**Hand-over after the visit to a tool-shop chain**

They want a twin-wheel bench grinder for home workshops and small garages: mains powered, with wheel guards, tool rests, eye shields and a dust connection. Customers sharpen drills and chisels and dress welds. We plan for 20,000 a year.

**What it must take**
- Standard wheels, 152 x 19 mm with a 12.7 mm bore, marked 4,100 rpm. Some users also fit 13 mm wide ones. Wheels are used down to 135 mm.
- A 120 V, 60 Hz household socket.
- One shop vacuum, whose hose slips over a 38 mm pipe and serves both wheels. Grit and paint flakes need at least 20 mm clear all the way.

**What it must do**
- At least 220 W at the shaft, for half an hour at a stretch.
- Rim speed of at least 24 m/s with new wheels.
- Rests that set from level to at least 40 degrees and carry 130 N pressed down in front of the wheel.

**Safety rules for bench grinders**
- No more than 90 degrees of rim open to the user, and no more than 65 of them above the shaft.
- Rest within 3 mm of the wheel and the upper edge of the opening within 6 mm, for the wheel's whole life.
- Clamping faces at least a third of the wheel's diameter.

**Where it stands**
- In a bench bay 550 mm wide, or bolted with M8 bolts to a stand with a 250 x 200 mm top.
- One person lifts it, so 16 kg at most.
- Everything near it gets hot grit and rough hands.

**Money:** it sells for about 230 dollars, so it should leave our works at 110 or less.

**Who makes it:** we are a maker of small workshop machines with machining, presswork, moulding and assembly in house. Our suppliers cover forgings, castings in iron and light metals, profiles, welded work, springs, rubber, glass, motors, electrical parts, plating and painting.

**Design reasoning**

## What the wheel and the user ask for

- **Speed.** 24 m/s on a 152 mm wheel is 24 / (π x 0.152) = 50 rev/s, or 3,020 rpm. The wheels allow 4,100.
- **Rest.** I design for 150 N, not 130. With the rest at 45 degrees its front edge lies 29 mm ahead of the pivot, so the tilt lock sees 150 x 0.029 = 4.4 Nm.
- **Wear.** From 152 to 135 mm, the rim retreats 8.5 mm.
- **Shield.** A hand pushes sideways on its far edge; I take 10 N.

## Main choices

| Question | Taken | Weighed against it | Why that loses |
|---|---|---|---|
| Drive | Two-pole induction motor, a wheel on each shaft end: 3,450 rpm, 27.5 m/s | Four-pole motor | 1,725 rpm gives 13.7 m/s |
| Motor housing | Extruded aluminium tube, bored | Die-cast housing | One degree of draft over 140 mm is 2.4 mm a side to bore away, beside a 3 mm wall |
| Base | Grey iron casting | Welded steel | Motor pads, switch seat, gland seat and bench seats would each be a welded-on piece |
| Guards and covers | Die-cast aluminium, 2.5 to 3 mm before it is thickened | Iron, 5 mm | Four walls of about 206 cm² weigh 3.0 kg against 0.6, which takes my 14.3 kg sum of the pieces past 16 |
| Tilt lock | Face teeth | Plain clamped faces | 1 Nm on an M6 knob gives about 830 N; 830 x 0.0105 x 0.15 = 1.3 Nm, and 4.4 is needed |

The cost aim also shapes the layout. One end bell serves both ends of the motor and one shield arm serves both sides. Stator and rotor are a bought set.

## Holding a 0.3 mm air gap

The rotor is 54.4 mm in a 55 mm stator. The housing's 108 mm bore holds the stator and also centres the right bell; a recess of the same size, beyond the stator's step, centres the left one. Their spigots have 0.04 mm of play. Each bell's spigot and bearing seat are turned in one chucking.

The stator is shrunk in with 0.1 mm of interference. Aluminium grows faster than steel: 108 x 11.5e-6 x 80 K = 0.10 mm, so a hot housing may lose its grip. An M6 set screw in a notch keeps the stator from turning. A wave washer behind one bearing takes up end play and heat growth.

The capacitor stays in circuit, so there is no centrifugal switch for grit to foul. A thermal cut-out in the winding covers slow overload.

## Clamping the wheels

Each wheel sits between card blotters and two matched 52 mm flanges; a third of 152 is 51. The flanges are dished, so only a ring from 36 to 52 mm presses. At 20 Nm the nut pulls about 20 / (0.2 x 0.0127) = 7.9 kN. That is 7 MPa on the blotter and 86 MPa on the shaft's 92 mm² shoulder.

The thread starts far enough in to clamp a 13 mm wheel. The wheel fronts move down and the left nut has a left-hand thread, so drag tightens both.

## Following a wheel that shrinks

**Rest.** Its bracket slides on two M6 bolts, 33 mm toward the wheel. At 45 degrees, 22.8 mm of that is used to reach a new wheel, which leaves 10.2 for wear. The edge at the wheel is undercut so that it stays close when tilted. The 48 teeth lock in steps of 7.5 degrees; one turn of the knob frees them.

**Spark deflector.** A bent plate closes the top of the opening. It slides down 19 mm on a stud and a cast peg, and keeps a 1.6 mm gap down to a 131 mm wheel.

## Guard opening and dust

Two of the three cover screws sit in the lips of the opening. The lower lip is about 27 degrees below the shaft and the upper one 60 above, so the guard alone leaves about 87 open. With the lower lip at 42 it would be 102, which is 12 too many. A rest tilted to 45 degrees and slid fully in still passes about 10 mm from the lower lip. The deflector closes more: set 1.6 mm from a new wheel, its edge is 47 degrees above the shaft.

Grit flies round into a pocket at the back and leaves through a 26 mm bore. Two hoses meet in a tee with a 38 mm outlet.

## Shields that stay put

Each shield turns on a carriage bolt whose square neck is keyed in the arm, so swinging the shield doesn't undo its knob. The bracket carries the window 59 mm ahead of the pivot, over the work. There is no return spring.

The 10 N on the far edge bend the frame at its rear corners and beside the clamp strip. Without help from the pane, each side carries 5 N x 0.08 m = 0.4 Nm. Inner corners rounded by only 1 mm would see about 51 MPa, and PC-ABS yields at about 50. So the window's corners are rounded by 6 mm, and those beside the strip by 4, which leaves about 31 MPa. The pane's seat and the pane have 4 mm corners, which also thickens the frame there.

## A base that holds the motor on four pads

The motor's feet stand on pads faced in one plane, and the raw trough stays 3 mm clear of the housing. The well under the motor drains at both ends. Switch, breaker, capacitor and wiring sit in the hollow below, shut by a plate.

## Materials and processes

| Pieces | Material | Process | What it asks of the shape |
|---|---|---|---|
| Base | Cast iron | Sand cast, milled, painted | About 5 mm walls, draft, open underside |
| Motor housing | Aluminium 6063-T6 | Extruded, sawn, bored | One section, feet included |
| End bells, guards, covers, rest brackets, tool rests | Aluminium A380 | Die cast; bells turned, rests faced | Even walls, draft along the shaft |
| Shaft | Steel C45 | Turned, milled, ground | Centres and undercuts |
| Flanges, shield arms, shield brackets | Steel S355 | Pressed, zinc plated | One thickness |
| Deflectors, clamp strips | Steel DC01 | Pressed, zinc plated | Holes clear of bends |
| Bottom plate; rating plate | Galvanised DX51D; aluminium 5052-H32 | Blanked; the rating plate also rolled | Sound webs at holes |
| Panes; blotters | Polycarbonate; card | Steel-rule die | Thin sheet |
| Shield frames; switch plate and tee | PC-ABS V0; ABS V0 | Injection moulded | Draft; slides in the tee |
| Knobs | Phenolic | Moulded over bolt or blind nut | Draft on the wings |

**Bought:** stator and rotor, wheels, 6203 sealed bearings, paddle switch with key, 4 A breaker, 16 µF capacitor, hoses, cord, gland, feet and fasteners.

## Order of assembly

1. Shrink the rotor on the shaft; press on the bearings.
2. Shrink the stator into the housing and fit its set screw; add spindle, bells and tie bolts.
3. Bolt the motor to the base from below; fit and wire the electrical parts; close the base.
4. Fit guards, hoses and tee.
5. Screw in the deflector studs from inside the guards. Their heads lie behind the wheels, so this comes first.
6. Build the wheel stacks and close the covers.
7. Fit rests, arms, deflectors and shields; set the gaps.

## Check against the brief

| Target | Verdict |
|---|---|
| Wheels 152 x 19 x 12.7, also 13 wide | Met: 12.66 mm arbor. A 13 mm wheel brings the nut to 30 mm from the shaft's shoulder, and the thread starts at 29.5 |
| 220 W on 120 V | Met: motor rated 249 W |
| Half an hour at a stretch | To be tested for heat |
| 24 m/s | Met: 27.5 |
| Rest, level to 40 degrees | Met: 0 to 45 |
| 130 N on the rest | To be tested. Teeth hold an estimated 8 Nm against 4.4, but the load also tips the ear off them with 150 x 0.042 = 6.3 Nm. What they hold then must be worked out first |
| 90 degrees open, 65 above the shaft | Met by the guard alone: about 87 and 60. With the deflector set close: about 74 and 47 |
| Rest within 3 mm, upper edge within 6, down to 135 mm | Met: both can be set to 1.6 |
| Clamping faces a third of the wheel | Met: 52 mm |
| 20 mm dust passage, 38 mm pipe | Missed round the wheel's rim: only about 12, and 4 at the screw bosses. From the lower lip under the wheel to the pocket, both must keep 76 + 20 = 96 mm from the shaft's axis, so guards and covers grow there; the upper lip stays, as the deflector is just ahead of it. Met from the guards' pockets on: 24.5 at the tee's throat. Pipe met: the outlet is 38 |
| 550 mm bay | Met: 500 over the shields |
| 250 x 200 mm stand, M8 bolts | Met: base 224 x 170, 9 mm holes |
| 16 kg | To be weighed: my sum of the pieces is about 14.3 kg, and the thicker, larger guards come on top |
| Hot grit, rough hands | Not shown. Bearings are sealed and the tee is V0, but hoses, tee and knobs need a trial with sparks and knocks, and the label must forbid sawdust in the vacuum |
| 110 dollars, 20,000 a year | Not costed: pieces, tooling and assembly must be priced at that volume before release. Shared bells and arms, the extruded housing and the bought motor set serve it |

**Weak spots, all still open**
- Guard and cover walls are thin for a bursting wheel, and three M4 screws hold each guard. Both need a burst test. First the walls must grow thicker and the screws stronger, sized for a wheel's fragments; with the larger outline, that must stay within the 1.7 kg left.
- Pressed with 150 N at its very tip, the long rest sags an estimated 2.4 mm. The rest's own bending is only about 0.6 mm of that, so its ear, the bracket and the guard wall behind must grow stiffer, unless the buyer agrees to that sag; I have yet to ask.
- The tee's throat carries the air of both hoses, and the tee hangs on them without a bracket. It needs one, and the suction at both wheels must be measured.
- The wheels coast after switch-off. The time must be measured, and the label must tell the user to wait.

## Guards still too thin and too tight for grit

Besides the smaller changes above, the model that follows doesn't have two changes yet: the thicker guard and cover walls with stronger screws, and the wider dust passage. Both hold up release: the walls and screws because they protect the user, the passage because it changes the same casting dies.

design.py (build123d, millimetres) builds the pieces and their assembly, and ends with product, the parts list, where each made piece names the folder of its shop programs. Part 1 of 2:

FILE: design.py
"""Twin-wheel bench grinder, 152 mm, 249 W, with tool rests, eye shields and a dust hose."""
from functools import cache
from math import cos, radians, sin, sqrt, tan

from build123d import *


# Pieces that lie along the shaft are built with Z outward along it, X to the rear and Y up.
SIDES = LEFT, RIGHT = -1, 1
AXIS = 130                                          # shaft above the bench
DRAFT, WALL = 2, 3                                  # die castings
CLEAR = {4: 4.5, 5: 5.5, 6: 6.6}                    # clearance holes
LOCK = {4: 0.9, 5: 1.2, 6: 1.6}                     # split lock washers, DIN 127, pressed flat
FLAT_T, KNOB_WASHER = 1.6, 0.5                      # flat washer M6; wave washers, screwed flat to lock a knob

# Motor
HOUSING_R, HOUSING_L, HOUSING_BORE = 57, 140, 108
RIB_W, RIB_L, RIB_DROP = 12, 108, 62                # feet of the housing
MOUNT_X, MOUNT_Y = 40, 22                           # bolts from the base
MOUNTS = [(i * MOUNT_X, j * MOUNT_Y) for i in SIDES for j in SIDES]
LEAD_AT, LEAD_D = (31, 8.5), 10                     # way down for the motor's leads
STACK, STATOR_BORE, AIR_GAP, COIL_R, COIL_L = 50, 55, 0.3, 45, 24
STATOR_FIT, STOP_D, RECESS_L, LEAD_IN = 0.1, 106, 5, 0.5    # the stator is shrunk in against a step; a recess beyond it takes the left bell
STATOR_SCREW, NOTCH_W = (6, 16), 6.5                # a set screw in a punched notch clocks it, and keeps it when the housing is hot
PLATE_L, PLATE_T, PLATE_ARC = 114, 0.8, (46, 152)   # rating plate, degrees from the rear
PLATE_SCREWS = [(x, a) for x in (-51, 51) for a in (PLATE_ARC[0] + 5, PLATE_ARC[1] - 5)]
PLATE_HOLE, PLATE_PILOT = 4, 2.8
LABEL_L, LABEL_ARC = 79, (153, 186)
BELL_X, BELL_L, BELL_R, NECK_R = HOUSING_L / 2, 64, 56, 28
COLLAR_L, WAIST = 7, (37.5, 31)                     # the bell's flare starts after the collar and passes the waist
SPIGOT_D, SPIGOT_L, SPIGOT_IN = HOUSING_BORE - 0.04, 4, 50.5
TIE_R, TIE_L, LUG_R, LUG_L = 50, 193, 5.5, 22.5
TIES = [(0, j * TIE_R) for j in SIDES]
BEARING_BORE, BEARING_D, BEARING_W, RING_D = 17, 40, 12, 24.4   # sealed ball bearing 6203
SEAT_D, SEAT_FROM, SEAT_TO, WAVE_T = BEARING_D + 0.01, 44, 59, 1.5
REGISTER_D, REGISTER_L, SHAFT_HOLE = 26, 3, 18      # centres the guard
HUB_SCREW_R, HUB_TAP_L, STOCK = 24, 10, 0.5

# Spindle
WHEEL_X, WHEEL_D, WHEEL_W, ARBOR = 181, 152, 19, 12.7           # wheel with a 1/2 in bore
BLOTTER_D, BLOTTER_BORE, BLOTTER_T = 56, 13, 0.5
FLANGE_D, FLANGE_T, DISH_D, DISH_H = 52, 4, 28, 4
FLANGE_H = FLANGE_T + DISH_H
CLAMP = WHEEL_W / 2 + BLOTTER_T + FLANGE_H          # half the clamped stack
ROTOR_BORE, BAR_D, BODY_D, ROTOR_SEAT_D, TAPER_L = 21.5, 22.225, 21.3, 21.54, 2     # the rotor goes on from the right, up to the full 7/8 in bar
JOURNAL_D, JOURNAL_L, NECK_D = BEARING_BORE + 0.01, BEARING_W + 1, 16.8
ARBOR_D, THREAD_PITCH, NUT_AF, NUT_H = ARBOR - 0.04, 1.27, 19, 11.1     # the arbor has the major diameter of its 1/2-20 UNF-2A thread
FLAT_AT, FLANGE_PLAY = 5.5, 0.15                    # a flat along the arbor drives the inner flange
RELIEF_D, UNDERCUT_L, RELIEF_L = 10.8, 1.5, 2       # grooves at the shoulder and the thread, both narrower than a flange
RELIEF_FROM, SHAFT_END, TIP, CENTRE_L = WHEEL_X + WHEEL_W / 2, 213, 1, 3    # the nut clamps wheels from 13 to 20 wide
SHOULDER = {s: BELL_X + SEAT_TO - BEARING_W - (WAVE_T if s == LEFT else 0) for s in SIDES}

# Guard and cover; angles run from the rear over the top
GUARD_X, GUARD_WALL, GUARD_LIP, GUARD_L = BELL_X + BELL_L, 19, 29, 68
GUARD_R, GUARD_DRAFT, RIM_T, HUB_R, HUB_FOOT, HUB_FLOOR = 91.5, 3, 2.5, 38, 32, 3.5
BAND_H, BAND_W, BAND_ARC = 3, 28, (-116, 102)
UPPER_LIP, LOWER_LIP, REAR_BOSS, LIP_INSET = 116, 211, 330, 10
COVER_SCREW_R, BOSS_R, COVER_TAP_L = 86.5, 6.2, 13
PORT, PORT_BULGE, PORT_D, PORT_BORE, PORT_END = (110, -5), 24, 32.1, 26, -11     # the spigot takes a 32 mm hose cuff
COVER_T, COVER_WALL, COVER_EAR, COVER_SEAT, DOME_R, DOME_H = 8, 2.5, 7.5, 4, 34.5, 15.5
WALL_X, PAD_L, STUD_PAD_L = GUARD_X + GUARD_WALL, 13, 9     # the face that carries bracket and arm

# Tool rest
REST_GAP, REST_L, REST_FRONT, REST_BACK, REST_DROP = 1.2, 107, 17, 18, 24.5   # front, back and top from the pivot; draft widens the gap to 1.6 at the wheel
REST_PIVOT = (-WHEEL_D / 2 - REST_GAP - REST_BACK, -REST_DROP)
REST_ROOT, REST_TIP, EAR_T, EAR_R, REST_TILT = 11.5, 6.5, 7, 15, 45
REST_LAND, BEVEL = (1.6, 1), 1.1                    # the edge at the wheel is undercut, so that it stays close when tilted
REST_STOCK, EYE_D = (1.3, 0.3), 6.1                 # on the cast top, at root and tip; the eye is drilled close to its stud
BRACKET_T, BRACKET_BOSS, BRACKET_BOSS_R, HEAD_R, LEG_W = 7, 6.1, 12.5, 13.4, 21
REST_SWING = (-2.9, 46.4)                           # the ribs clear the bracket's head on the first and last tooth, and meet it just beyond
WEB_KNEE, WEB_END = (40, -11), -19                  # a web over the slot takes the twist of the long rest
BRACKET_BOLTS, REACH, BACK_OFF = [(-38, -58), (-16, -58)], 33, 4    # the slot brings a fully tilted rest up to a wheel that is worn by 10
TEETH, TEETH_R, TOOTH_H, FLANK = 48, (9, 12.1), 0.8, 30     # face teeth on boss and ear lock the tilt in steps of 7.5 degrees
TEETH_GAP, REST_LIFT = 0.9, 0.8                     # between the faces that they stand on; a turn of the knob lets them pass
REST_X = WALL_X - BRACKET_T - BRACKET_BOSS - TEETH_GAP - EAR_T

# Knobs, deflector and shield
KNOB_D, KNOB_H, WING_L, WING_W, WING_TIP, WING_FROM, WING_TO, STUD_IN = 17, 15.5, 41, 12, 8, 6.5, 14, 7
REST_STUD, DEFLECTOR_STUD, PIVOT_STUD = (6, 25), (5, 25), (5, 16)
INSERT_AF, INSERT_L, INSERT_DEPTH = 8, 13, 11.5     # blind nut in the shield knobs
SQUARE, SQUARE_L, SQUARE_HOLE, HINGE_HOLE = 5, 4.1, 5.5, 7.5    # neck of the DIN 603 M5 pivot bolt: keyed in the arm, free in the bracket
SHEET, BEND_R = 2, 2
STRONG_SHEET = "structural steel S355"              # flanges, arms and shield brackets are S355MC strip
ARM_Y, ARM_W, ARM_T, ARM_FOOT, ARM_TOP, CLAMP_Z, PEG_Z, PIVOT_Z, PEG_D, ARM_HOLE = -25, 16, 3, 42, 139, 68, 80, 130, 5.1, CLEAR[5]
DEFLECTOR_Y, DEFLECTOR_Z, DEFLECTOR_W, DEFLECTOR_H, DEFLECTOR_DOWN = -54, 61.5, 68, 40, 19
SHIELD_W, SHIELD_L, SHIELD_TILT, SHIELD_AHEAD, SHIELD_ABOVE = 144, 85, 35, 40, 45
SHIELD_SWING = (-26.6, 203.5)                       # from the deflector, over the top, to the guard
FRAME_H, FRAME_T, BORDER, PANE_T = 6, 2, 6.5, 2
PANE_ROUND, FRAME_ROUND = 4, 6                      # corners of the pane and its seat, and of the frame's window
STRIP_L, STRIP_W, STRIP_PITCH, STRIP_Y = 50, 17, 26, -7.8
STRIP_SCREWS = [(i * STRIP_PITCH / 2, STRIP_Y) for i in SIDES]
SHIELD_X = WALL_X + STRIP_L / 2

# Base; rows are height, half width, half depth, bow of the sides, corner radius
SOLE, SKIRT_Z, SKIRT, SOLE_PAD = 1, (4, 13), (112, 85, 8, 18), (58, 45)
FLARE = [(12, 106, 81, 8, 38), (16, 98, 77, 7, 37), (23, 89.5, 74.5, 5, 30), (33, 81.5, 73, 4, 23), (46, 74.5, 71.6, 3, 18), (62, 69, 70, 2, 15),
         (80, 66, 68, 1, 14), (98, 64.5, 66.1, 1, 14), (109, 62.5, 65, 1, 13), (117, 57.5, 64.1, 1, 11), (121, 50, 63, 1, 9)]
HOLLOW = [(6, 82, 67.8, 2, 27), (20, 80.5, 67.3, 4, 24), (32, 76, 66.9, 4, 18), (46, 69, 66.3, 3, 13), (61, 64.2, 65, 2, 10), (78, 61.2, 63.2, 1, 9), (95, 59.7, 61.4, 1, 9)]
BASE_WALL, WELL, DRAIN_W, FLOOR_Z, REAR_TOP, SEAT_SPOT = 5, (60, 31), 12, (58, 65), 100, 14
FEED_X, FEED_R, FEED_LEAN, RIDGE_W = 64, 5, 23, 8   # a rib up the side wall and a ridge across the well feed each motor pad from the skirt
PAD_CUT, PAD_RUN = 16, 10                           # pad and ridge are faced to beyond the housing's feet
LIP_POCKET = (112, 59, 4)                           # cores out the front lip from the motor's side
CRADLE_R = HOUSING_R + 3                            # the raw trough stays clear, so that the motor stands on its four pads
BENCH_HOLES, BENCH_D = [(i * x, y) for i in SIDES for x, y in ((89, -68), (100, 15))], 9     # for M8 bolts
BENCH_SPOT, BENCH_SEAT = 22, 11.5                   # room for the washer and a 13 mm socket
FEET, FOOT_Z, FOOT_D, FOOT_TAP_L = [(i * 66, j * 54) for i in SIDES for j in SIDES], 9, 20, 10
BOTTOM, BOTTOM_T, BASE_STOCK = (170, 141, 29), 1, 2
LEDGE = (BOTTOM[0] + 2, BOTTOM[1] + 2, BOTTOM[2])   # a milled rebate, which the bottom plate shuts all round
CAPACITOR_SCREW, CAPACITOR_Z, EARTH_SCREW, SPOT = (-36, 0), 57, (0, 23), 1.5
FACE_SLOPE, SWITCH_Y, SWITCH_Z, GLAND_Y, GLAND_Z, GLAND_SPOT = 6, -68.8, 57.5, 70.2, 44, 24
SWITCH_PLATE, SWITCH_PLATE_T, SWITCH_PITCH, SWITCH_BODY, WINDOW, THROW = (34, 65), 3, 54, (22, 36), (28, 42), 24
SWITCH_RECESS = [size + 2 for size in SWITCH_PLATE]     # a flat seat milled in the cast face
SWITCH_FACE = Plane((0, SWITCH_Y, SWITCH_Z), (1, 0, 0), (0, -cos(radians(FACE_SLOPE)), sin(radians(FACE_SLOPE))))
GLAND_FACE = Plane((0, GLAND_Y, GLAND_Z), (-1, 0, 0), (0, cos(radians(FACE_SLOPE)), sin(radians(FACE_SLOPE))))
BREAKER_AT, BREAKER_NECK, BREAKER_HOLE = (-34, 0), 10, 10.2     # beside the gland
SWITCH_SCREWS = [(0, j * SWITCH_PITCH / 2) for j in SIDES]

# Dust hose
CUFF_X, CUFF_BORE, CUFF_D, CUFF_L, HOSE_RUN, HOSE_DROP = 141, 30.6, 38, 20, 70, 20     # the cuffs stretch over their spigots
TEE_STOP = CUFF_X - 2 * CUFF_L - HOSE_RUN
TEE_HALF, TEE_WALL, OUTLET_D, OUTLET_L = TEE_STOP + CUFF_L - 2, 2.2, 38, 48     # for a 38 mm vacuum hose

ON_BASE = (Align.CENTER, Align.CENTER, Align.MIN)
HANGING = (Align.CENTER, Align.CENTER, Align.MAX)
CUT = Mode.SUBTRACT


def polar(r, angle):
    return r * cos(radians(angle)), r * sin(radians(angle))


GUARD_PADS = [*[(at, 6, PAD_L) for at in BRACKET_BOLTS], ((ARM_Y, CLAMP_Z), DEFLECTOR_STUD[0], STUD_PAD_L)]
HUB_SCREWS = [polar(HUB_SCREW_R, a) for a in (90, 210, 330)]
COVER_SCREWS = [polar(COVER_SCREW_R, a) for a in (UPPER_LIP, LOWER_LIP, REAR_BOSS)]


def outline(points):
    """A face from corners (x, y) or (x, y, radius)."""
    with BuildSketch() as sketch:
        Polygon(*[p[:2] for p in points], align=None)
        for x, y, r in (p for p in points if len(p) == 3):
            fillet(sketch.vertices().sort_by_distance((x, y))[0], r)
    return sketch.sketch


def turned(*points):
    """A solid of revolution about Z from corners (r, z) or (r, z, radius)."""
    return Solid.revolve(Plane.XZ * outline(points).face(), 360, Axis.Z)


def ring(bore, d, z0, z1):
    return turned((bore / 2, z0), (d / 2, z0), (d / 2, z1), (bore / 2, z1))


def drafted(sketch, z0, z1, angle=DRAFT):
    """A solid that has the sketch's outline at z0 and narrows toward z1."""
    prism = Solid.extrude(Pos(0, 0, z0) * sketch.face(), (0, 0, z1 - z0))
    return prism.draft(prism.faces() - prism.faces().filter_by(Plane.XY), Plane((0, 0, z0), z_dir=(0, 0, z1 - z0)), angle)


def boss(r, z0, z1, angle=DRAFT):
    """A drafted round boss or core pin with the radius r at its tip, z1."""
    return turned((0, z0), (r + abs(z1 - z0) * tan(radians(angle)), z0), (r, z1), (0, z1))


def drilled(d, z0, z1, tap=0):
    """A blind hole from z0 to z1; a tapped one has a core hole that runs on and ends in the drill's point."""
    way, core = (1 if z1 > z0 else -1), (d - tap) / 2
    return turned((0, z0), (d / 2, z0), (d / 2, z1), (core, z1), (core, z1 + way * 3 * tap), (0, z1 + way * (3 * tap + 0.6 * core)))


def under(x, y, z):
    return Pos(x, y, z) * Rot(180, 0, 0)


def handed(part, side):
    return part if side == RIGHT else part.mirror(Plane.XY)


# ---------------------------------------------------------------- base

def base_plan(a, b, bow, r):
    with BuildSketch() as plan:
        with BuildLine():
            for i in SIDES:
                ThreePointArc((i * (a - bow), -b), (i * a, 0), (i * (a - bow), b))
                Line((bow - a, i * b), (a - bow, i * b))
        make_face()
        fillet(plan.vertices(), r)
    return plan.sketch


def lofted(rows):
    return Solid.make_loft([Pos(0, 0, z) * base_plan(*sizes).wire() for z, *sizes in rows])


def cradle(grow):
    """The trough for the motor, with a well for its feet."""
    with BuildPart() as trough:
        with Locations((0, 0, AXIS)):
            Cylinder(CRADLE_R + grow, 200, rotation=(0, 90, 0))
        with BuildSketch(mode=Mode.PRIVATE) as well:
            RectangleRounded(2 * (WELL[0] + 4 * grow + 1), 2 * (WELL[1] + grow + 1), 6 + grow)
        add(drafted(well.sketch, FLOOR_Z[1] + 30, FLOOR_Z[0] if grow else FLOOR_Z[1]))
        fillet(trough.edges().group_by(Axis.Z)[0], 2 + grow)
    return trough.part


def base_mouth():
    with BuildSketch() as mouth:
        RectangleRounded(BOTTOM[0] + 4, BOTTOM[1] + 4, BOTTOM[2])
    return mouth.sketch


def base_room(stock=0):
    with BuildPart() as room:
        add(lofted(HOLLOW))
        add(cradle(BASE_WALL), mode=CUT)
        for face, width in ((SWITCH_FACE, 42), (GLAND_FACE, 102)):      # flat walls behind switch, gland and breaker
            with Locations(face.offset(-BASE_WALL) * Pos(0, 16)):
                Box(width, 100, 20, align=ON_BASE, mode=CUT)
        for x, y in FEET:
            with BuildSketch(mode=Mode.PRIVATE) as post:
                SlotCenterPoint((1.2 * x, 1.2 * y), (x, y), 12)
            add(drafted(post.sketch, SKIRT_Z[0], 70, -1), mode=CUT)
        with Locations(*[Pos(i * FEED_X, j * MOUNT_Y, FLOOR_Z[0]) * Rot(0, -i * FEED_LEAN, 0) for i in SIDES for j in SIDES]):
            Cylinder(FEED_R, 130, mode=CUT)
        add(drafted(base_mouth(), SKIRT_Z[0], FOOT_Z - BASE_STOCK))
        with Locations(CAPACITOR_SCREW):
            add(boss(5.5, FLOOR_Z[0], CAPACITOR_Z - stock, 10), mode=CUT)
    return room.part


def base_body():
    with BuildPart() as body:
        add(drafted(base_plan(*SKIRT), *SKIRT_Z, 5))
        fillet(body.edges().group_by(Axis.Z)[-1], 3)
        with BuildSketch(Plane.XY.offset(SOLE)):
            add(base_plan(SKIRT[0] - 1, SKIRT[1] - 1, *SKIRT[2:]))
            RectangleRounded(BOTTOM[0] + 8, BOTTOM[1] + 8, BOTTOM[2], mode=CUT)
            Rectangle(2 * SOLE_PAD[0], 300, mode=CUT)
            Rectangle(300, 2 * SOLE_PAD[1], mode=CUT)
            with Locations(*BENCH_HOLES[1::2]):     # pads under the rear bench bolts
                Circle(BENCH_D)
        extrude(amount=SKIRT_Z[0] - SOLE, dir=(0, 0, 1))
        add(lofted(FLARE))
        add(cradle(0), mode=CUT)
        with BuildSketch(mode=Mode.PRIVATE) as drain:    # lets water out at both ends of the well
            Rectangle(2 * SKIRT[0], DRAIN_W)
        add(drafted(drain.sketch, AXIS, FLOOR_Z[1]), mode=CUT)
        with Locations((0, 0, REAR_TOP)):
            Box(200, 100, 50, align=(Align.CENTER, Align.MIN, Align.MIN), mode=CUT)
        with BuildSketch(mode=Mode.PRIVATE) as mouth:
            RectangleRounded(*LIP_POCKET, align=(Align.CENTER, Align.MAX))
        pocket = drafted(mouth.sketch, FLARE[-1][0], REAR_TOP)
        add(pocket.fillet(2, pocket.edges().group_by(Axis.Z)[0]), mode=CUT)
        pad_top = AXIS - RIB_DROP + BASE_STOCK
        with Locations(*MOUNTS):
            add(boss(6, FLOOR_Z[1], pad_top, 10))
        with BuildSketch(mode=Mode.PRIVATE) as ridge:
            SlotCenterToCenter(WELL[0] - MOUNT_X, RIDGE_W)
        with GridLocations(WELL[0] + MOUNT_X, 2 * MOUNT_Y, 2, 2):
            add(drafted(ridge.sketch, pad_top, FLOOR_Z[1], -10))
    return body.part


def make_base():
    with BuildPart() as base:
        add(base_body())
        add(base_room(), mode=CUT)
        with BuildSketch():
            RectangleRounded(*LEDGE)
        extrude(amount=FOOT_Z, mode=CUT)
        with BuildSketch(Plane.XY.offset(AXIS - RIB_DROP)):
            with GridLocations(2 * MOUNT_X + PAD_RUN, 2 * MOUNT_Y, 2, 2):
                SlotCenterToCenter(PAD_RUN, PAD_CUT)
        extrude(amount=BASE_STOCK, mode=CUT)
        with Locations(*MOUNTS):
            add([ring(0, CLEAR[6], 50, 70), ring(0, SEAT_SPOT, 50, FLOOR_Z[0] + SPOT)], mode=CUT)
        with Locations(LEAD_AT):
            add(ring(0, LEAD_D, 50, 70), mode=CUT)
        with Locations(CAPACITOR_SCREW):
            add(ring(0, 4, 50, 70), mode=CUT)
        with Locations(EARTH_SCREW):
            add([ring(0, 4, 50, 70), ring(0, SEAT_SPOT, 50, FLOOR_Z[0] + SPOT)], mode=CUT)
        with Locations(*FEET):
            add(drilled(5, FOOT_Z, FOOT_Z + FOOT_TAP_L, 0.8), mode=CUT)
        with Locations(*BENCH_HOLES):
            add([ring(0, BENCH_D, 0, 40), ring(0, BENCH_SPOT, BENCH_SEAT, 40)], mode=CUT)
        with BuildSketch(SWITCH_FACE):
            RectangleRounded(*SWITCH_RECESS, 3.5)
        extrude(amount=10, mode=CUT)
        with BuildSketch(SWITCH_FACE):
            RectangleRounded(*WINDOW, 3.5)
            with Locations(*SWITCH_SCREWS):
                Circle(2)
        extrude(amount=-8, mode=CUT)
        with Locations(GLAND_FACE):
            add([ring(0, GLAND_SPOT, 0, 10), ring(0, 16, -10, 0)], mode=CUT)     # M16 x 1.5 for the cable gland
            with Locations(BREAKER_AT):
                add([ring(0, GLAND_SPOT, 0, 10), ring(0, BREAKER_HOLE, -10, 0)], mode=CUT)
    return base.part


def make_bottom_plate():
    with BuildPart() as plate:
        with BuildSketch():
            RectangleRounded(*BOTTOM)
            with Locations(*FEET):
                Circle(CLEAR[5] / 2, mode=CUT)
        extrude(amount=BOTTOM_T)
    return plate.part


def make_switch_plate():
    with BuildPart() as plate:
        with BuildSketch():
            RectangleRounded(*SWITCH_PLATE, 3)
        extrude(amount=SWITCH_PLATE_T, taper=DRAFT)
        fillet(plate.edges().group_by(Axis.Z)[-1], 0.8)
        with BuildSketch():
            Rectangle(SWITCH_BODY[0] + 0.2, SWITCH_BODY[1] + 0.2)
            with Locations(*SWITCH_SCREWS):
                Circle(CLEAR[4] / 2)
        extrude(amount=SWITCH_PLATE_T, mode=CUT)
    return plate.part


# ---------------------------------------------------------------- motor

def housing_ribs():
    with BuildSketch() as ribs:
        with Locations(*[(j * MOUNT_Y, -RIB_DROP) for j in SIDES]):
            RectangleRounded(RIB_W, RIB_DROP / 2, 1, align=(Align.CENTER, Align.MIN))
        Circle(HOUSING_R - 1, mode=CUT)
    return ribs.sketch


def radial(z, angle, r):
    """A place on the housing's wall, with Z pointing out of it."""
    return Pos(0, 0, z) * Rot(0, 0, angle) * Pos(r, 0, 0) * Rot(0, 90, 0)

def make_housing():
    end = HOUSING_L / 2
    with BuildPart() as housing:
        add(ring(STOP_D, 2 * HOUSING_R, -end, end))
        add([ring(0, HOUSING_BORE, -STACK / 2, end), ring(0, HOUSING_BORE, -end, RECESS_L - end)], mode=CUT)
        add([boss(HOUSING_BORE / 2, s * end, s * (end - LEAD_IN), 45) for s in SIDES], mode=CUT)
        extrude(housing_ribs(), RIB_L / 2, both=True)
        with BuildSketch(Plane((0, -RIB_DROP, 0), (0, 0, 1), (0, 1, 0))):
            with Locations(*MOUNTS, (0, MOUNT_Y)):
                Circle(3)
            with Locations(LEAD_AT):
                Circle(LEAD_D / 2)
        extrude(amount=20, mode=CUT)
        with Locations(*[radial(z, a, HOUSING_R) for z, a in PLATE_SCREWS]):
            Cylinder(PLATE_PILOT / 2, 10, mode=CUT)
    return housing.part


def wrapped(length, thickness, arc):
    """A sheet that lies on the housing between two angles."""
    with BuildPart() as sheet:
        with BuildSketch(Plane.XZ.rotated((0, 0, arc[0]))):
            with Locations((HOUSING_R + thickness / 2, 0)):
                Rectangle(thickness, length)
        revolve(axis=Axis.Z, revolution_arc=arc[1] - arc[0])
    return sheet.part

def make_rating_plate():
    with BuildPart() as plate:
        add(wrapped(PLATE_L, PLATE_T, PLATE_ARC))
        with Locations(*[radial(z, a, HOUSING_R) for z, a in PLATE_SCREWS]):
            Cylinder(PLATE_HOLE / 2, 4, mode=CUT)
    return plate.part


@cache
def bell_room():
    seat, tube, floor = SEAT_D / 2 - STOCK, SEAT_D / 2 + WALL, SEAT_TO + 1.5
    with BuildPart() as room:
        with BuildSketch(Plane.XZ):
            with BuildLine():
                Polyline((tube + 2.4, SEAT_TO), (tube + 0.4, SEAT_TO), (tube - 0.4, SEAT_FROM), (seat + 0.2, SEAT_FROM), (seat - 0.3, SEAT_TO - STOCK),
                         (16.5, SEAT_TO - STOCK), (16.4, floor), (SHAFT_HOLE / 2 + 0.3, floor), (SHAFT_HOLE / 2, BELL_L + REGISTER_L),
                         (0, BELL_L + REGISTER_L), (0, -SPIGOT_L), (SPIGOT_IN, -SPIGOT_L), (SPIGOT_IN - 0.6, COLLAR_L + 1))
                ThreePointArc((SPIGOT_IN - 0.6, COLLAR_L + 1), (WAIST[0] - 3.6, WAIST[1]), (tube + 2.4, SEAT_TO))
            make_face()
        revolve(axis=Axis.Z)
        with Locations(*TIES):
            add(boss(LUG_R - 0.8, LUG_L, -SPIGOT_L), mode=CUT)
            add(boss(2, -SPIGOT_L, LUG_L, 1.3))
        with Locations(*HUB_SCREWS):
            add(boss(3.2, BELL_L, SEAT_FROM + 2), mode=CUT)
    return room.part


@cache
def bell_casting():
    spigot, register = SPIGOT_D / 2 + STOCK, REGISTER_D / 2
    with BuildPart() as bell:
        with BuildSketch(Plane.XZ):
            with BuildLine():
                Polyline((NECK_R, BELL_L), (register, BELL_L), (register - 0.1, BELL_L + REGISTER_L), (0, BELL_L + REGISTER_L), (0, -SPIGOT_L),
                         (spigot - 0.2, -SPIGOT_L), (spigot, -STOCK), (BELL_R + 0.2, -STOCK), (BELL_R, COLLAR_L), (BELL_R - 1, COLLAR_L + 1))
                ThreePointArc((BELL_R - 1, COLLAR_L + 1), WAIST, (NECK_R, BELL_L))
            make_face()
        revolve(axis=Axis.Z)
        with Locations(*TIES):
            add(boss(LUG_R - 0.3, 1, LUG_L, 1.5))
        add(bell_room(), mode=CUT)
        with Locations(*HUB_SCREWS):
            add(boss(1.25, BELL_L, BELL_L - HUB_TAP_L + 1), mode=CUT)
    return bell.part


def make_end_bell():
    with BuildPart() as bell:
        add(bell_casting())
        add([ring(SPIGOT_D, 120, -SPIGOT_L, 0), ring(0, SEAT_D, SEAT_FROM, SEAT_TO), boss(SEAT_D / 2, SEAT_FROM, SEAT_FROM + LEAD_IN, 45)], mode=CUT)
        with Locations(*TIES):
            add(ring(0, CLEAR[5], -SPIGOT_L, LUG_L), mode=CUT)
        with Locations(*HUB_SCREWS):
            add(drilled(4, BELL_L, BELL_L - HUB_TAP_L, 0.7), mode=CUT)
    return bell.part


def shaft_end(side):
    """Corners (r, distance from the middle) of the shaft, from the rotor to one end."""
    shoulder, flange, thread = SHOULDER[side], WHEEL_X - CLAMP, RELIEF_FROM + RELIEF_L
    body = [(BAR_D, STACK / 2, shoulder)] if side == LEFT else [(BODY_D, STACK / 2 + TAPER_L, shoulder)]
    steps = [*body, (JOURNAL_D, shoulder, shoulder + JOURNAL_L), (NECK_D, shoulder + JOURNAL_L + 1, flange), (RELIEF_D, flange, flange + UNDERCUT_L),
             (ARBOR_D, flange + UNDERCUT_L, RELIEF_FROM), (RELIEF_D, RELIEF_FROM, thread), (ARBOR_D, thread, SHAFT_END - TIP)]
    return [(ROTOR_SEAT_D / 2, STACK / 2), *[(d / 2, z) for d, *span in steps for z in span],
            (ARBOR_D / 2 - TIP, SHAFT_END), (CENTRE_L * tan(radians(30)), SHAFT_END), (0, SHAFT_END - CENTRE_L)]


def make_shaft():
    with BuildPart() as shaft:
        add(turned(*[(r, -z) for r, z in shaft_end(LEFT)[::-1]], *shaft_end(RIGHT)))
        with Locations(*[(FLAT_AT, 0, s * (WHEEL_X - CLAMP + SHAFT_END) / 2) for s in SIDES]):
            Box(ARBOR, ARBOR, SHAFT_END - WHEEL_X + CLAMP, align=(Align.MIN, Align.CENTER, Align.CENTER), mode=CUT)
    return shaft.part


def flange(hole):
    """A dished washer: its rim lies on z = 0, its middle stands off."""
    top = DISH_D / 2
    with BuildPart() as dish:
        add(turned((0, DISH_H), (top, DISH_H), (top + DISH_H, 0), (FLANGE_D / 2, 0), (FLANGE_D / 2, FLANGE_T), (top + DISH_H, FLANGE_T), (top, FLANGE_H), (0, FLANGE_H)))
        extrude(hole, FLANGE_H, mode=CUT)
    return dish.part


def drive_hole():
    with BuildSketch() as hole:
        Circle((ARBOR + FLANGE_PLAY) / 2)
        with Locations((FLAT_AT + FLANGE_PLAY, 0)):
            Rectangle(ARBOR, ARBOR, align=(Align.MIN, Align.CENTER), mode=CUT)
    return hole.sketch


def make_inner_flange():
    return flange(drive_hole())


def make_outer_flange():
    return flange(Circle((ARBOR + FLANGE_PLAY) / 2))


def make_blotter():
    return ring(BLOTTER_BORE, BLOTTER_D, 0, BLOTTER_T)


# ---------------------------------------------------------------- guards

def sector(a0, a1, inset=0, reach=125):
    """The wedge between two angles, with its sides moved in by inset."""
    mid, half = (a0 + a1) / 2, (a1 - a0) / 2
    x, y = polar(inset / sin(radians(half)), mid)
    return outline([(x, y), *[(x + u, y + v) for u, v in (polar(reach, mid + k * half / 3) for k in range(-3, 4))]])


def guard_plan():
    """The outline where guard and cover meet: a disc with the dust pocket behind and the work opening in front."""
    with BuildSketch() as plan:
        Circle(GUARD_R)
        SlotCenterPoint(Vector(PORT) * 0.6, PORT, 2 * PORT_BULGE)
        add(sector(UPPER_LIP, LOWER_LIP, LIP_INSET), mode=CUT)
        Circle(HUB_R)
        fillet(plan.vertices().filter_by_position(Axis.X, -GUARD_R, GUARD_R), 7)
    return plan.sketch


@cache
def guard_room():
    floor, lean = GUARD_WALL + WALL, (GUARD_L - GUARD_LIP) * tan(radians(GUARD_DRAFT))
    with BuildPart() as room:
        with BuildSketch(mode=Mode.PRIVATE) as plan:
            Circle(GUARD_R - RIM_T)
            SlotCenterPoint(Vector(PORT) * 0.6, PORT, 2 * (PORT_BULGE - RIM_T))
            fillet(plan.vertices().filter_by_position(Axis.X, 0, GUARD_R - RIM_T - 1), 9)
        add(drafted(plan.sketch, GUARD_L, floor, GUARD_DRAFT))
        fillet(room.edges().group_by(Axis.Z)[0], 1.5)
        add(drafted(sector(UPPER_LIP, LOWER_LIP), GUARD_L, floor, GUARD_DRAFT))
        with Locations(COVER_SCREWS[2]):
            add(boss(BOSS_R, floor, GUARD_L, 1.5), mode=CUT)
        for angle in (UPPER_LIP, LOWER_LIP):        # the lips of the opening end in round noses
            with BuildSketch(mode=Mode.PRIVATE) as lip, Locations(polar(COVER_SCREW_R + 30, angle)):
                SlotCenterToCenter(60, 2 * BOSS_R, rotation=angle)
            add(drafted(lip.sketch, GUARD_L, floor, -1.5), mode=CUT)
        with BuildSketch(mode=Mode.PRIVATE) as bead:     # stiffens the edge of the opening
            add(sector(UPPER_LIP, LOWER_LIP, LIP_INSET - lean - WALL - 0.5, 140))
            Circle(HUB_R - lean - WALL - 0.5, mode=CUT)
        add(drafted(bead.sketch, floor, GUARD_LIP, GUARD_DRAFT), mode=CUT)
        for at, size, length in GUARD_PADS:
            with Locations(at):
                add(boss(size / 2 + 2.5, floor, GUARD_WALL + length, GUARD_DRAFT), mode=CUT)
                add(boss(size / 2 - 1.1, GUARD_WALL + length, GUARD_WALL))
        with Locations(*COVER_SCREWS):
            add(boss(1.6, GUARD_L, GUARD_L - COVER_TAP_L))
        add(turned((0, 0), (REGISTER_D / 2 + 0.2, 0), (REGISTER_D / 2 + 0.4, HUB_FLOOR), (HUB_FOOT - 2.5, HUB_FLOOR, 1), (HUB_R - 6.5, 15), (HUB_R - 6, floor), (0, floor)))
        with Locations(PORT):
            add(boss(PORT_BORE / 2, floor, PORT_END, 1.5))
    return room.part


@cache
def guard_casting():
    with BuildPart() as guard:
        add(drafted(guard_plan(), GUARD_L, GUARD_WALL, GUARD_DRAFT))
        fillet(guard.edges().group_by(Axis.Z)[0], 2.5)
        with BuildSketch(mode=Mode.PRIVATE) as band:
            Circle(GUARD_R + BAND_H)
            add(sector(BAND_ARC[1], BAND_ARC[0] + 360), mode=CUT)
        add(drafted(band.sketch, GUARD_L, GUARD_L - BAND_W, GUARD_DRAFT))
        add(turned((0, 0), (HUB_FOOT, 0, 2), (HUB_R - 3.2, 12, 10), (HUB_R - 2.8, GUARD_WALL + WALL), (0, GUARD_WALL + WALL)))
        with Locations(PORT):
            add(boss(PORT_D / 2, GUARD_WALL, PORT_END, 1))
        with Locations((ARM_Y, PEG_Z)):
            add(boss(PEG_D / 2 - 0.15, GUARD_WALL, GUARD_WALL - ARM_T - SHEET))
        with Locations(*COVER_SCREWS):
            add(boss(BOSS_R - 0.7, GUARD_L, GUARD_WALL, 1))
            add(boss(2.1, GUARD_WALL, GUARD_L - COVER_TAP_L, 1.2), mode=CUT)
        add(guard_room(), mode=CUT)
    return guard.part


def make_guard(side=RIGHT):
    with BuildPart() as guard:
        add(guard_casting())
        with Locations(*HUB_SCREWS):
            add(ring(0, CLEAR[4], 0, HUB_FLOOR), mode=CUT)
        with Locations(*COVER_SCREWS):
            add(ring(0, 5, GUARD_L - COVER_TAP_L - 3, GUARD_L), mode=CUT)
        for at, size, length in GUARD_PADS:
            with Locations(at):
                add(ring(0, size, GUARD_WALL, GUARD_WALL + length), mode=CUT)
    return handed(guard.part, side)


def dome(r, z0, z1):
    ball = (r * r + (z1 - z0) ** 2) / (2 * (z1 - z0))
    with BuildPart() as cap:
        with BuildSketch(Plane.XZ):
            with BuildLine():
                Polyline((0, z1), (0, z0), (r, z0))
                RadiusArc((0, z1), (r, z0), ball)
            make_face()
        revolve(axis=Axis.Z)
    return cap.part


@cache
def cover_room():
    with BuildPart() as room:
        with BuildSketch(mode=Mode.PRIVATE) as plan:
            offset(guard_plan(), -COVER_WALL)
            with Locations(*COVER_SCREWS):
                Circle(COVER_EAR + 1.5, mode=CUT)
            fillet([v for at in COVER_SCREWS for v in plan.vertices().sort_by_distance(at)[:2]], 2)
        add(drafted(plan.sketch, 0, COVER_T - COVER_WALL, 2 * DRAFT))
        fillet(room.edges().group_by(Axis.Z)[-1], 1)
        add(dome(DOME_R - 2, COVER_T - COVER_WALL, COVER_T + DOME_H - COVER_WALL))
        with Locations(*COVER_SCREWS):
            add(boss(CLEAR[5] / 2, 0, COVER_SEAT, 3))
    return room.part


def make_cover(side=RIGHT):
    with BuildPart() as cover:
        add(drafted(guard_plan(), 0, COVER_T))
        fillet(cover.edges().group_by(Axis.Z)[-1], 2.5)
        with Locations(*COVER_SCREWS):
            add(boss(COVER_EAR - 0.5, 0, COVER_T))
        add(dome(DOME_R, COVER_T, COVER_T + DOME_H))
        add(cover_room(), mode=CUT)
        with Locations(*COVER_SCREWS):
            add(boss(5, COVER_T, COVER_SEAT, 3), mode=CUT)
    return handed(cover.part, side)


# ---------------------------------------------------------------- tool rests

def rest_section(z, depth, plate, rib, land, top):    # a plate on two ribs
    lean = z * tan(radians(0.6))
    front, back, low, under = lean - REST_FRONT, REST_BACK - lean, REST_DROP - depth, REST_DROP - plate
    heel = back - BEVEL * (depth - land)
    foot = heel - 0.75 * rib
    return Pos(0, 0, z) * outline([(front, low, 0.8), (front + rib, low, 0.8), (front + rib + 0.5, under, 1), (foot + 0.8 * (under - low), under, 0.6),
                                   (foot, low, 0.8), (heel, low, 0.8), (back, REST_DROP - land), (back, top), (front, top)])


@cache
def face_tooth():
    """It stands on z = 0 and points at the axis; half way across the gap it is half a pitch thick."""
    with BuildPart() as tooth:
        for r in TEETH_R:
            with BuildSketch(Plane.YZ.offset(r)):
                Trapezoid(2 * r * tan(radians(90 / TEETH)) + TEETH_GAP * tan(radians(FLANK)), TOOTH_H, 90 - FLANK, align=(Align.CENTER, Align.MIN))
        loft(ruled=True)
    return tooth.part


def rest_eye():
    return boss(2.4, 0, EAR_T, 3)


def make_tool_rest(side=RIGHT, stock=(0, 0)):
    """The origin is on the pivot; stock is what the casting has on its top at root and tip."""
    root, tip = REST_DROP + stock[0], REST_DROP + stock[1]
    with BuildPart() as rest:
        ear = outline([(-REST_FRONT - 0.2, root + 0.2 * bool(stock[0])), (-REST_FRONT - 0.2, -EAR_R, EAR_R), (REST_BACK + 0.2, -EAR_R, EAR_R), (REST_BACK + 0.2, root + 0.2 * bool(stock[0]))])
        extrude(ear, EAR_T, taper=1.5)
        loft([rest_section(EAR_T / 2, REST_ROOT, 4.3, 6, REST_LAND[0], root), rest_section(REST_L, REST_TIP, 3, 3.1, REST_LAND[1], tip)])
        add(rest_eye() if any(stock) else ring(0, EYE_D, 0, EAR_T), mode=CUT)
        with Locations((0, 0, EAR_T)), PolarLocations(0, TEETH, 180 / TEETH):
            add(face_tooth())
    return handed(rest.part, side)


def bracket_room():     # cores the boss and its hole from behind
    return [turned((5.7, 0), (9.8, 0), (9.2, -10, 1), (6.3, -10, 1)), boss(1.9, 0, -BRACKET_T - BRACKET_BOSS)]


def bracket_casting():
    """The origin is on the pivot, at the face that lies on the guard. The head's flat and slope stop the rest."""
    slot_y, (front, rear) = BRACKET_BOLTS[0][1] - REST_PIVOT[1], [y - REST_PIVOT[0] for y, _ in BRACKET_BOLTS]
    low, end, nose = slot_y - LEG_W / 2, rear + BACK_OFF + LEG_W / 2, 21.5
    with BuildPart() as bracket:
        add(drafted(outline([(-10, low, 8), (end, low, 10), (end, WEB_END, 10), (*WEB_KNEE, 20), (16.5, HEAD_R, 4), (-HEAD_R * tan(radians(REST_TILT / 2)), HEAD_R, HEAD_R),
                             (-nose, HEAD_R / cos(radians(REST_TILT)) - nose * tan(radians(REST_TILT)), 3)]), 0, -BRACKET_T))
        add(boss(BRACKET_BOSS_R - 0.2, -BRACKET_T, -BRACKET_T - BRACKET_BOSS))
        with Locations(under(0, 0, -BRACKET_T - BRACKET_BOSS)), PolarLocations(0, TEETH):
            add(face_tooth())
        with BuildSketch(mode=Mode.PRIVATE) as slot:
            with Locations(((front - REACH + rear + BACK_OFF) / 2, slot_y)):
                SlotCenterToCenter(rear - front + REACH + BACK_OFF, 7)
        add([drafted(slot.sketch, -BRACKET_T, 0, 3), *bracket_room()], mode=CUT)
    return bracket.part


def make_rest_bracket(side=RIGHT):
    with BuildPart() as bracket:
        add(bracket_casting())
        add(ring(0, REST_STUD[0], -BRACKET_T - BRACKET_BOSS, 0), mode=CUT)
    return handed(bracket.part, side)


def wing_knob(insert):
    """Moulded over its insert; it bears on z = 0."""
    with BuildPart() as knob:
        add(turned((0, 0), (KNOB_D / 2 - 0.25, 0), (KNOB_D / 2, WING_FROM), (KNOB_D / 2 - 0.3, KNOB_H, 1.5), (0, KNOB_H)))
        tips = [(i * WING_L / 2, i * j * WING_TIP / 2, 3.5) for i in SIDES for j in SIDES]
        add(drafted(outline([*tips[:2], (0, -WING_W / 2 - 1), *tips[2:], (0, WING_W / 2 + 1)]), WING_FROM, WING_TO))
        add(insert, mode=CUT)
    return knob.part


def make_rest_knob():
    return wing_knob(Pos(0, 0, STUD_IN) * hex_bolt(*REST_STUD))


def make_shield_knob():
    return wing_knob(insert_body())


# ---------------------------------------------------------------- deflectors and shields

# A folded piece lies on z = 0 and runs along +x from its bend; its flange stands up, and is given as (height beyond the bend, y).
PAST_BEND = SHEET + BEND_R
SLOT_U, SLOT_TOP, SLOT_LOW = ARM_Y - DEFLECTOR_Y - PAST_BEND, DEFLECTOR_Z - PEG_Z - DEFLECTOR_DOWN, DEFLECTOR_Z - CLAMP_Z + BACK_OFF
DEFLECTOR = dict(
    plate=[(0, -DEFLECTOR_H), (DEFLECTOR_W - PAST_BEND, -DEFLECTOR_H, 1.5), (DEFLECTOR_W - PAST_BEND, 0, 1.5), (0, 0)],
    flange=[(0, 0), (8, 0, 6), (14, 6, 6), (SLOT_U + 13, 6, 10), (SLOT_U + 13, SLOT_TOP - 8, 12), (16, SLOT_TOP - 8, 6), (8, -DEFLECTOR_H, 6), (0, -DEFLECTOR_H)],
    plate_holes=[], flange_hole=(ARM_HOLE, (SLOT_U, SLOT_TOP), (SLOT_U, SLOT_LOW)))
HINGE_U, HINGE_W, HINGE_EAR = SHIELD_ABOVE - FRAME_T - PANE_T - PAST_BEND, STRIP_L - PAST_BEND, (12.5, 3)
SHIELD_BRACKET = dict(
    plate=[(0, 2.5), (HINGE_W, 2.5, 2), (HINGE_W, 14, 2), (26, 14, 3), (13, 26, 3), (0, 26)],
    flange=[(0, 26), (9, 26, 4), (HINGE_U + HINGE_EAR[0], -SHIELD_AHEAD - HINGE_EAR[1], 8.5), (HINGE_U - HINGE_EAR[1], -SHIELD_AHEAD - HINGE_EAR[0], 8.5), (5, 2.5, 3), (0, 2.5)],
    plate_holes=[(CLEAR[4], (x + STRIP_L / 2 - PAST_BEND, -y)) for x, y in STRIP_SCREWS], flange_hole=(HINGE_HOLE, *[(HINGE_U, -SHIELD_AHEAD)] * 2))

def folded(side, plate, flange, plate_holes, flange_hole):
    d, start, end = flange_hole
    with BuildPart() as piece:
        with BuildSketch():
            add(outline(plate))
            for size, at in plate_holes:
                with Locations(at):
                    Circle(size / 2, mode=CUT)
        extrude(amount=SHEET)
        revolve(piece.faces().sort_by(Axis.X)[0], Axis((0, 0, PAST_BEND), (0, 1, 0)), 90)
        with BuildSketch(Plane((-BEND_R, 0, PAST_BEND), (0, 0, 1), (-1, 0, 0))):
            add(outline(flange))
            with Locations((start[0], (start[1] + end[1]) / 2)):
                SlotOverall(d + end[1] - start[1], d, rotation=90, mode=CUT) if start != end else Circle(d / 2, mode=CUT)
        extrude(amount=SHEET)
    return piece.part if side == RIGHT else piece.part.mirror(Plane.XZ)


def make_deflector(side=RIGHT):
    return folded(side, **DEFLECTOR)


def make_shield_bracket(side=RIGHT):
    return folded(side, **SHIELD_BRACKET)


def make_shield_arm():
    with BuildPart() as arm:
        with BuildSketch():
            with Locations((0, (ARM_FOOT + ARM_TOP) / 2)):
                SlotOverall(ARM_TOP - ARM_FOOT, ARM_W, rotation=90)
            with Locations((0, CLAMP_Z), (0, PEG_Z)):
                Circle(ARM_HOLE / 2, mode=CUT)
            with Locations((0, PIVOT_Z)):
                RectangleRounded(SQUARE_HOLE, SQUARE_HOLE, 0.5, mode=CUT)
        extrude(amount=ARM_T)
    return arm.part


def shield_sheet(width, length, y, radius, thickness):
    with BuildPart() as sheet:
        with BuildSketch():
            with Locations((0, y)):
                RectangleRounded(width, length, radius)
            with Locations(*STRIP_SCREWS):
                Circle(CLEAR[4] / 2, mode=CUT)
        extrude(amount=thickness)
    return sheet.part


PANE = (SHIELD_W - 2 * FRAME_T - 0.6, SHIELD_L - 2 * FRAME_T - 0.6, -SHIELD_L / 2, PANE_ROUND, PANE_T)
STRIP = (STRIP_L, STRIP_W, STRIP_Y, 1.5, SHEET)


def make_pane():
    return shield_sheet(*PANE)


def make_clamp_strip():
    return shield_sheet(*STRIP)

@cache
def frame_room():
    with BuildPart() as room:
        with BuildSketch(mode=Mode.PRIVATE) as rebate:
            with Locations((0, -SHIELD_L / 2)):
                RectangleRounded(SHIELD_W - 2 * FRAME_T, SHIELD_L - 2 * FRAME_T, PANE_ROUND)
        add(drafted(rebate.sketch, -FRAME_H, -FRAME_T, 1))
        with BuildSketch(Plane.XY.offset(-FRAME_T)) as window:
            with Locations((0, -SHIELD_L / 2)):
                RectangleRounded(SHIELD_W - 2 * BORDER, SHIELD_L - 2 * BORDER, FRAME_ROUND)
            with Locations((0, STRIP_Y)):
                RectangleRounded(STRIP_L - 2, STRIP_W - 3, 2, mode=CUT)
            beside_strip = window.vertices().filter_by_position(Axis.X, -STRIP_L / 2, STRIP_L / 2)
            fillet(beside_strip.filter_by_position(Axis.Y, -BORDER - 0.1, -BORDER + 0.1), PANE_ROUND)
            with Locations(*STRIP_SCREWS):
                Circle(CLEAR[4] / 2)
        extrude(amount=FRAME_T)
    return room.part


def make_shield_frame():
    """The origin is the middle of the top rear edge."""
    with BuildPart() as frame:
        with BuildSketch(Plane.XY.offset(-FRAME_H)):
            with Locations((0, -SHIELD_L / 2)):
                RectangleRounded(SHIELD_W, SHIELD_L, 1.5)
        extrude(amount=FRAME_H, taper=1)
        fillet(frame.edges().group_by(Axis.Z)[-1], 0.8)
        add(frame_room(), mode=CUT)
    return frame.part


# ---------------------------------------------------------------- dust tee

def tee_cores():
    """The two halves of the run, along X, and the outlet, along Y."""
    bore = PORT_D / 2 - TEE_WALL - 0.6
    return [Rot(0, s * 90, 0) * boss(bore, TEE_HALF, 0, 0.7) for s in SIDES] + [Rot(-90, 0, 0) * turned(
        (0, 0), (bore - 1, 0), (bore - 0.7, 17), (OUTLET_D / 2 - TEE_WALL - 0.3, 23), (OUTLET_D / 2 - TEE_WALL, OUTLET_L), (0, OUTLET_L))]


def make_dust_tee():
    r, stop = PORT_D / 2 + 0.1, TEE_STOP
    with BuildPart() as tee:
        half = [(r, stop - 2), (r + 1.5, stop - 2), (r + 1.5, stop), (r, stop), (r, TEE_HALF - 6), (r + 0.6, TEE_HALF - 5.5), (r - 0.8, TEE_HALF), (0, TEE_HALF)]     # a stop and a barb
        add(Rot(0, 90, 0) * turned(*[(x, -z) for x, z in half[::-1]], *half))
        add(Rot(-90, 0, 0) * turned((0, 0), (r - 1.2, 0), (r - 1.2, 16), (OUTLET_D / 2, 22), (OUTLET_D / 2, OUTLET_L), (0, OUTLET_L)))
        add(tee_cores(), mode=CUT)
    return tee.part


# ---------------------------------------------------------------- bought parts

def hexagon(af, z0, z1, bore=0):
    with BuildPart() as prism:
        with BuildSketch(Plane.XY.offset(z0)):
            RegularPolygon(af / 2, 6, major_radius=False)
        extrude(amount=z1 - z0)
        edge = af / 10
        add(turned((bore / 2, z0), (af / 2, z0), (0.6 * af, z0 + 0.75 * edge), (0.6 * af, z1 - 0.75 * edge), (af / 2, z1), (bore / 2, z1)), mode=Mode.INTERSECT)
    return prism.part


def shank(d, length):
    return turned((0, 0), (d / 2, 0), (d / 2, 0.6 - length), (d / 2 - 0.6, -length), (0, -length))


@cache
def hex_bolt(d, length):    # ISO 4017
    af, head = {5: (8, 3.5), 6: (10, 4)}[d]
    return hexagon(af, 0, head).fuse(shank(d, length))


def pan_screw(d, length):   # ISO 7045
    head, height = {3.5: (6.6, 2.9), 4: (8, 3.1), 5: (9.5, 3.7)}[d]
    with BuildPart() as screw:
        add([turned((0, 0), (head / 2, 0), (head / 2, height, height / 2), (0, height)), shank(d, length)])
        with Locations((0, 0, height)), PolarLocations(0, 2, angular_range=180):
            Box(d, d / 5, height, mode=CUT)
    return screw.part


def cap_screw(length):      # ISO 4762 M4
    with BuildPart() as screw:
        add([turned((0, 0), (3.5, 0), (3.5, 4, 0.4), (0, 4)), shank(4, length)])
        add(hexagon(3, 1.8, 4.5), mode=CUT)
    return screw.part


def set_screw(d, length):   # ISO 4026
    return shank(d, length).cut(hexagon(d / 2, -3.5, 0.5))


def carriage_bolt(d, length):   # DIN 603 M5
    with BuildPart() as bolt:
        add([ring(0, 13, 0, 0.7), dome(6.5, 0.7, 3), shank(d, length)])
        with BuildSketch():
            RectangleRounded(SQUARE, SQUARE, 0.4)
        extrude(amount=-SQUARE_L)
    return bolt.part


def insert_body():      # a hexagon with a groove that the phenolic flows into
    with BuildPart() as insert:
        with BuildSketch():
            RegularPolygon(INSERT_AF / 2, 6, major_radius=False)
        extrude(amount=INSERT_L)
        add(ring(INSERT_AF - 1, 2 * INSERT_AF, 5, 8), mode=CUT)
    return insert.part


def make_knob_insert():
    return insert_body().cut(ring(0, 5, 0, INSERT_DEPTH))


def lock_nut(d):    # ISO 10511
    af, height, top = {4: (7, 3.2, 5), 5: (8, 4.7, 6.2)}[d]
    return hexagon(af, 0, height, d).fuse(ring(d, af - 0.8, height, top))


def lock_washer(d):     # DIN 127
    with BuildPart() as washer:
        add(ring(d + 0.1, {4: 7.6, 5: 9.2, 6: 11.8}[d], 0, LOCK[d]))
        Box(d, 0.5, 5, align=(Align.MIN, Align.CENTER, Align.CENTER), mode=CUT)
    return washer.part


def make_stator():
    with BuildPart() as stator:
        add(ring(STATOR_BORE, HOUSING_BORE + STATOR_FIT, -STACK / 2, STACK / 2))
        chamfer(stator.edges().filter_by(GeomType.CIRCLE).group_by(SortBy.RADIUS)[-1], LEAD_IN)
        with Locations((MOUNT_Y, STATOR_SCREW[1] - RIB_DROP)):
            Box(NOTCH_W, 10, STACK, align=(Align.CENTER, Align.MAX, Align.CENTER), mode=CUT)
        with Locations(*[(0, j * HOUSING_BORE / 2) for j in SIDES]):    # the tie bolts' notches clock the bells
            Box(6, 14, STACK, mode=CUT)
        for s in SIDES:
            add(turned((31, s * STACK / 2), (COIL_R, s * STACK / 2), (COIL_R, s * (STACK / 2 + COIL_L), 6), (31, s * (STACK / 2 + COIL_L), 6)))
    return stator.part


def make_rotor():
    half = [(STATOR_BORE / 2 - AIR_GAP, STACK / 2), (26, STACK / 2), (25, STACK / 2 + 7), (17, STACK / 2 + 7), (16, STACK / 2), (ROTOR_BORE / 2, STACK / 2)]
    return turned(*half, *[(r, -z) for r, z in half[::-1]])


def make_wave_washer():     # three waves, pressed 0.1 into bearing and bell
    strip = 0.5
    rims = [Edge.make_spline([(*polar(d / 2, a), (WAVE_T + 0.2 - strip) * cos(radians(1.5 * a)) ** 2 - 0.1) for a in range(0, 360, 15)], periodic=True) for d in (33, 39.5)]
    return Solid.extrude(Face.make_surface_from_curves(*rims), (0, 0, strip))


def make_hose():
    """A corrugated hose with a cuff at each end; it drops toward the tee."""
    with BuildPart() as hose:
        with BuildLine() as path:
            bend = TangentArc((0, 0, CUFF_L), (0, -HOSE_DROP / 2, CUFF_L + HOSE_RUN / 2), tangent=(0, 0, 1))
            TangentArc(bend @ 1, (0, -HOSE_DROP, CUFF_L + HOSE_RUN), tangent=bend % 1)
        with BuildSketch(Plane.XY.offset(CUFF_L)):
            Circle(14.5)
            Circle(PORT_BORE / 2, mode=CUT)
        sweep(path=path.wire())
        with Locations(*[Plane(path.wire() @ (k / 13), z_dir=path.wire() % (k / 13)) for k in range(1, 13)]):
            add(turned((14, -1.6), (17, -1.2, 1), (17, 1.2, 1), (14, 1.6)))
        with Locations(Location(), Pos(0, -HOSE_DROP, 2 * CUFF_L + HOSE_RUN) * Rot(180, 0, 0)):
            add(turned((CUFF_BORE / 2, 0), (CUFF_D / 2, 0, 1), (CUFF_D / 2, CUFF_L + 1, 1), (14, CUFF_L + 1), (14, CUFF_L - 1), (CUFF_BORE / 2, CUFF_L - 1)))
    return hose.part


SWITCH_TABS = [(i * 6, j * 11, -27) for i in SIDES for j in SIDES]
BREAKER_TABS = [(i * 7, 0, -BASE_WALL - 37) for i in SIDES]
CAPACITOR_TABS = [(60, j * 8, 16) for j in (1, -1)]


def make_switch_case():
    floor = -14 * sin(radians(THROW / 2)) - cos(radians(THROW / 2)) - 0.05
    with BuildPart() as case:
        Box(*SWITCH_BODY, 20, align=HANGING)
        with BuildSketch():
            RectangleRounded(25, 43, 1.5)
        extrude(amount=4, taper=5)
        with BuildSketch(Plane.YZ):     # sprung barbs catch behind the plate
            for j in SIDES:
                y = j * SWITCH_BODY[1] / 2
                add(outline([(y, -SWITCH_PLATE_T), (y + j * 0.6, -SWITCH_PLATE_T), (y, -11)]))
        extrude(amount=4, both=True)
        with Locations((0, 0, floor)):
            Box(18, 32, 10, align=ON_BASE, mode=CUT)
        Cylinder(1.6, 20.4, rotation=(0, 90, 0), mode=CUT)
        with Locations(*SWITCH_TABS):
            Box(6.3, 0.8, 7, align=ON_BASE)
    return case.part


def make_paddle():
    with BuildPart() as paddle:
        with BuildSketch(Plane.YZ):
            add(outline([(-14, -1), (0, -3), (14, -1), (14, 4, 1), (7, 10), (-7, 10), (-14, 4, 1)]))
        extrude(amount=8.5, both=True)
        Cylinder(1.5, 20, rotation=(0, 90, 0))
        with Locations((0, 0, 10)):
            Box(10, 4, 7, align=HANGING, mode=CUT)
    return paddle.part


def make_switch_key():
    with BuildPart() as key:
        Box(17.5, 11, 6, align=ON_BASE)
        fillet(key.edges(), 0.8)
        Box(10, 4, 7, align=HANGING)
    return key.part
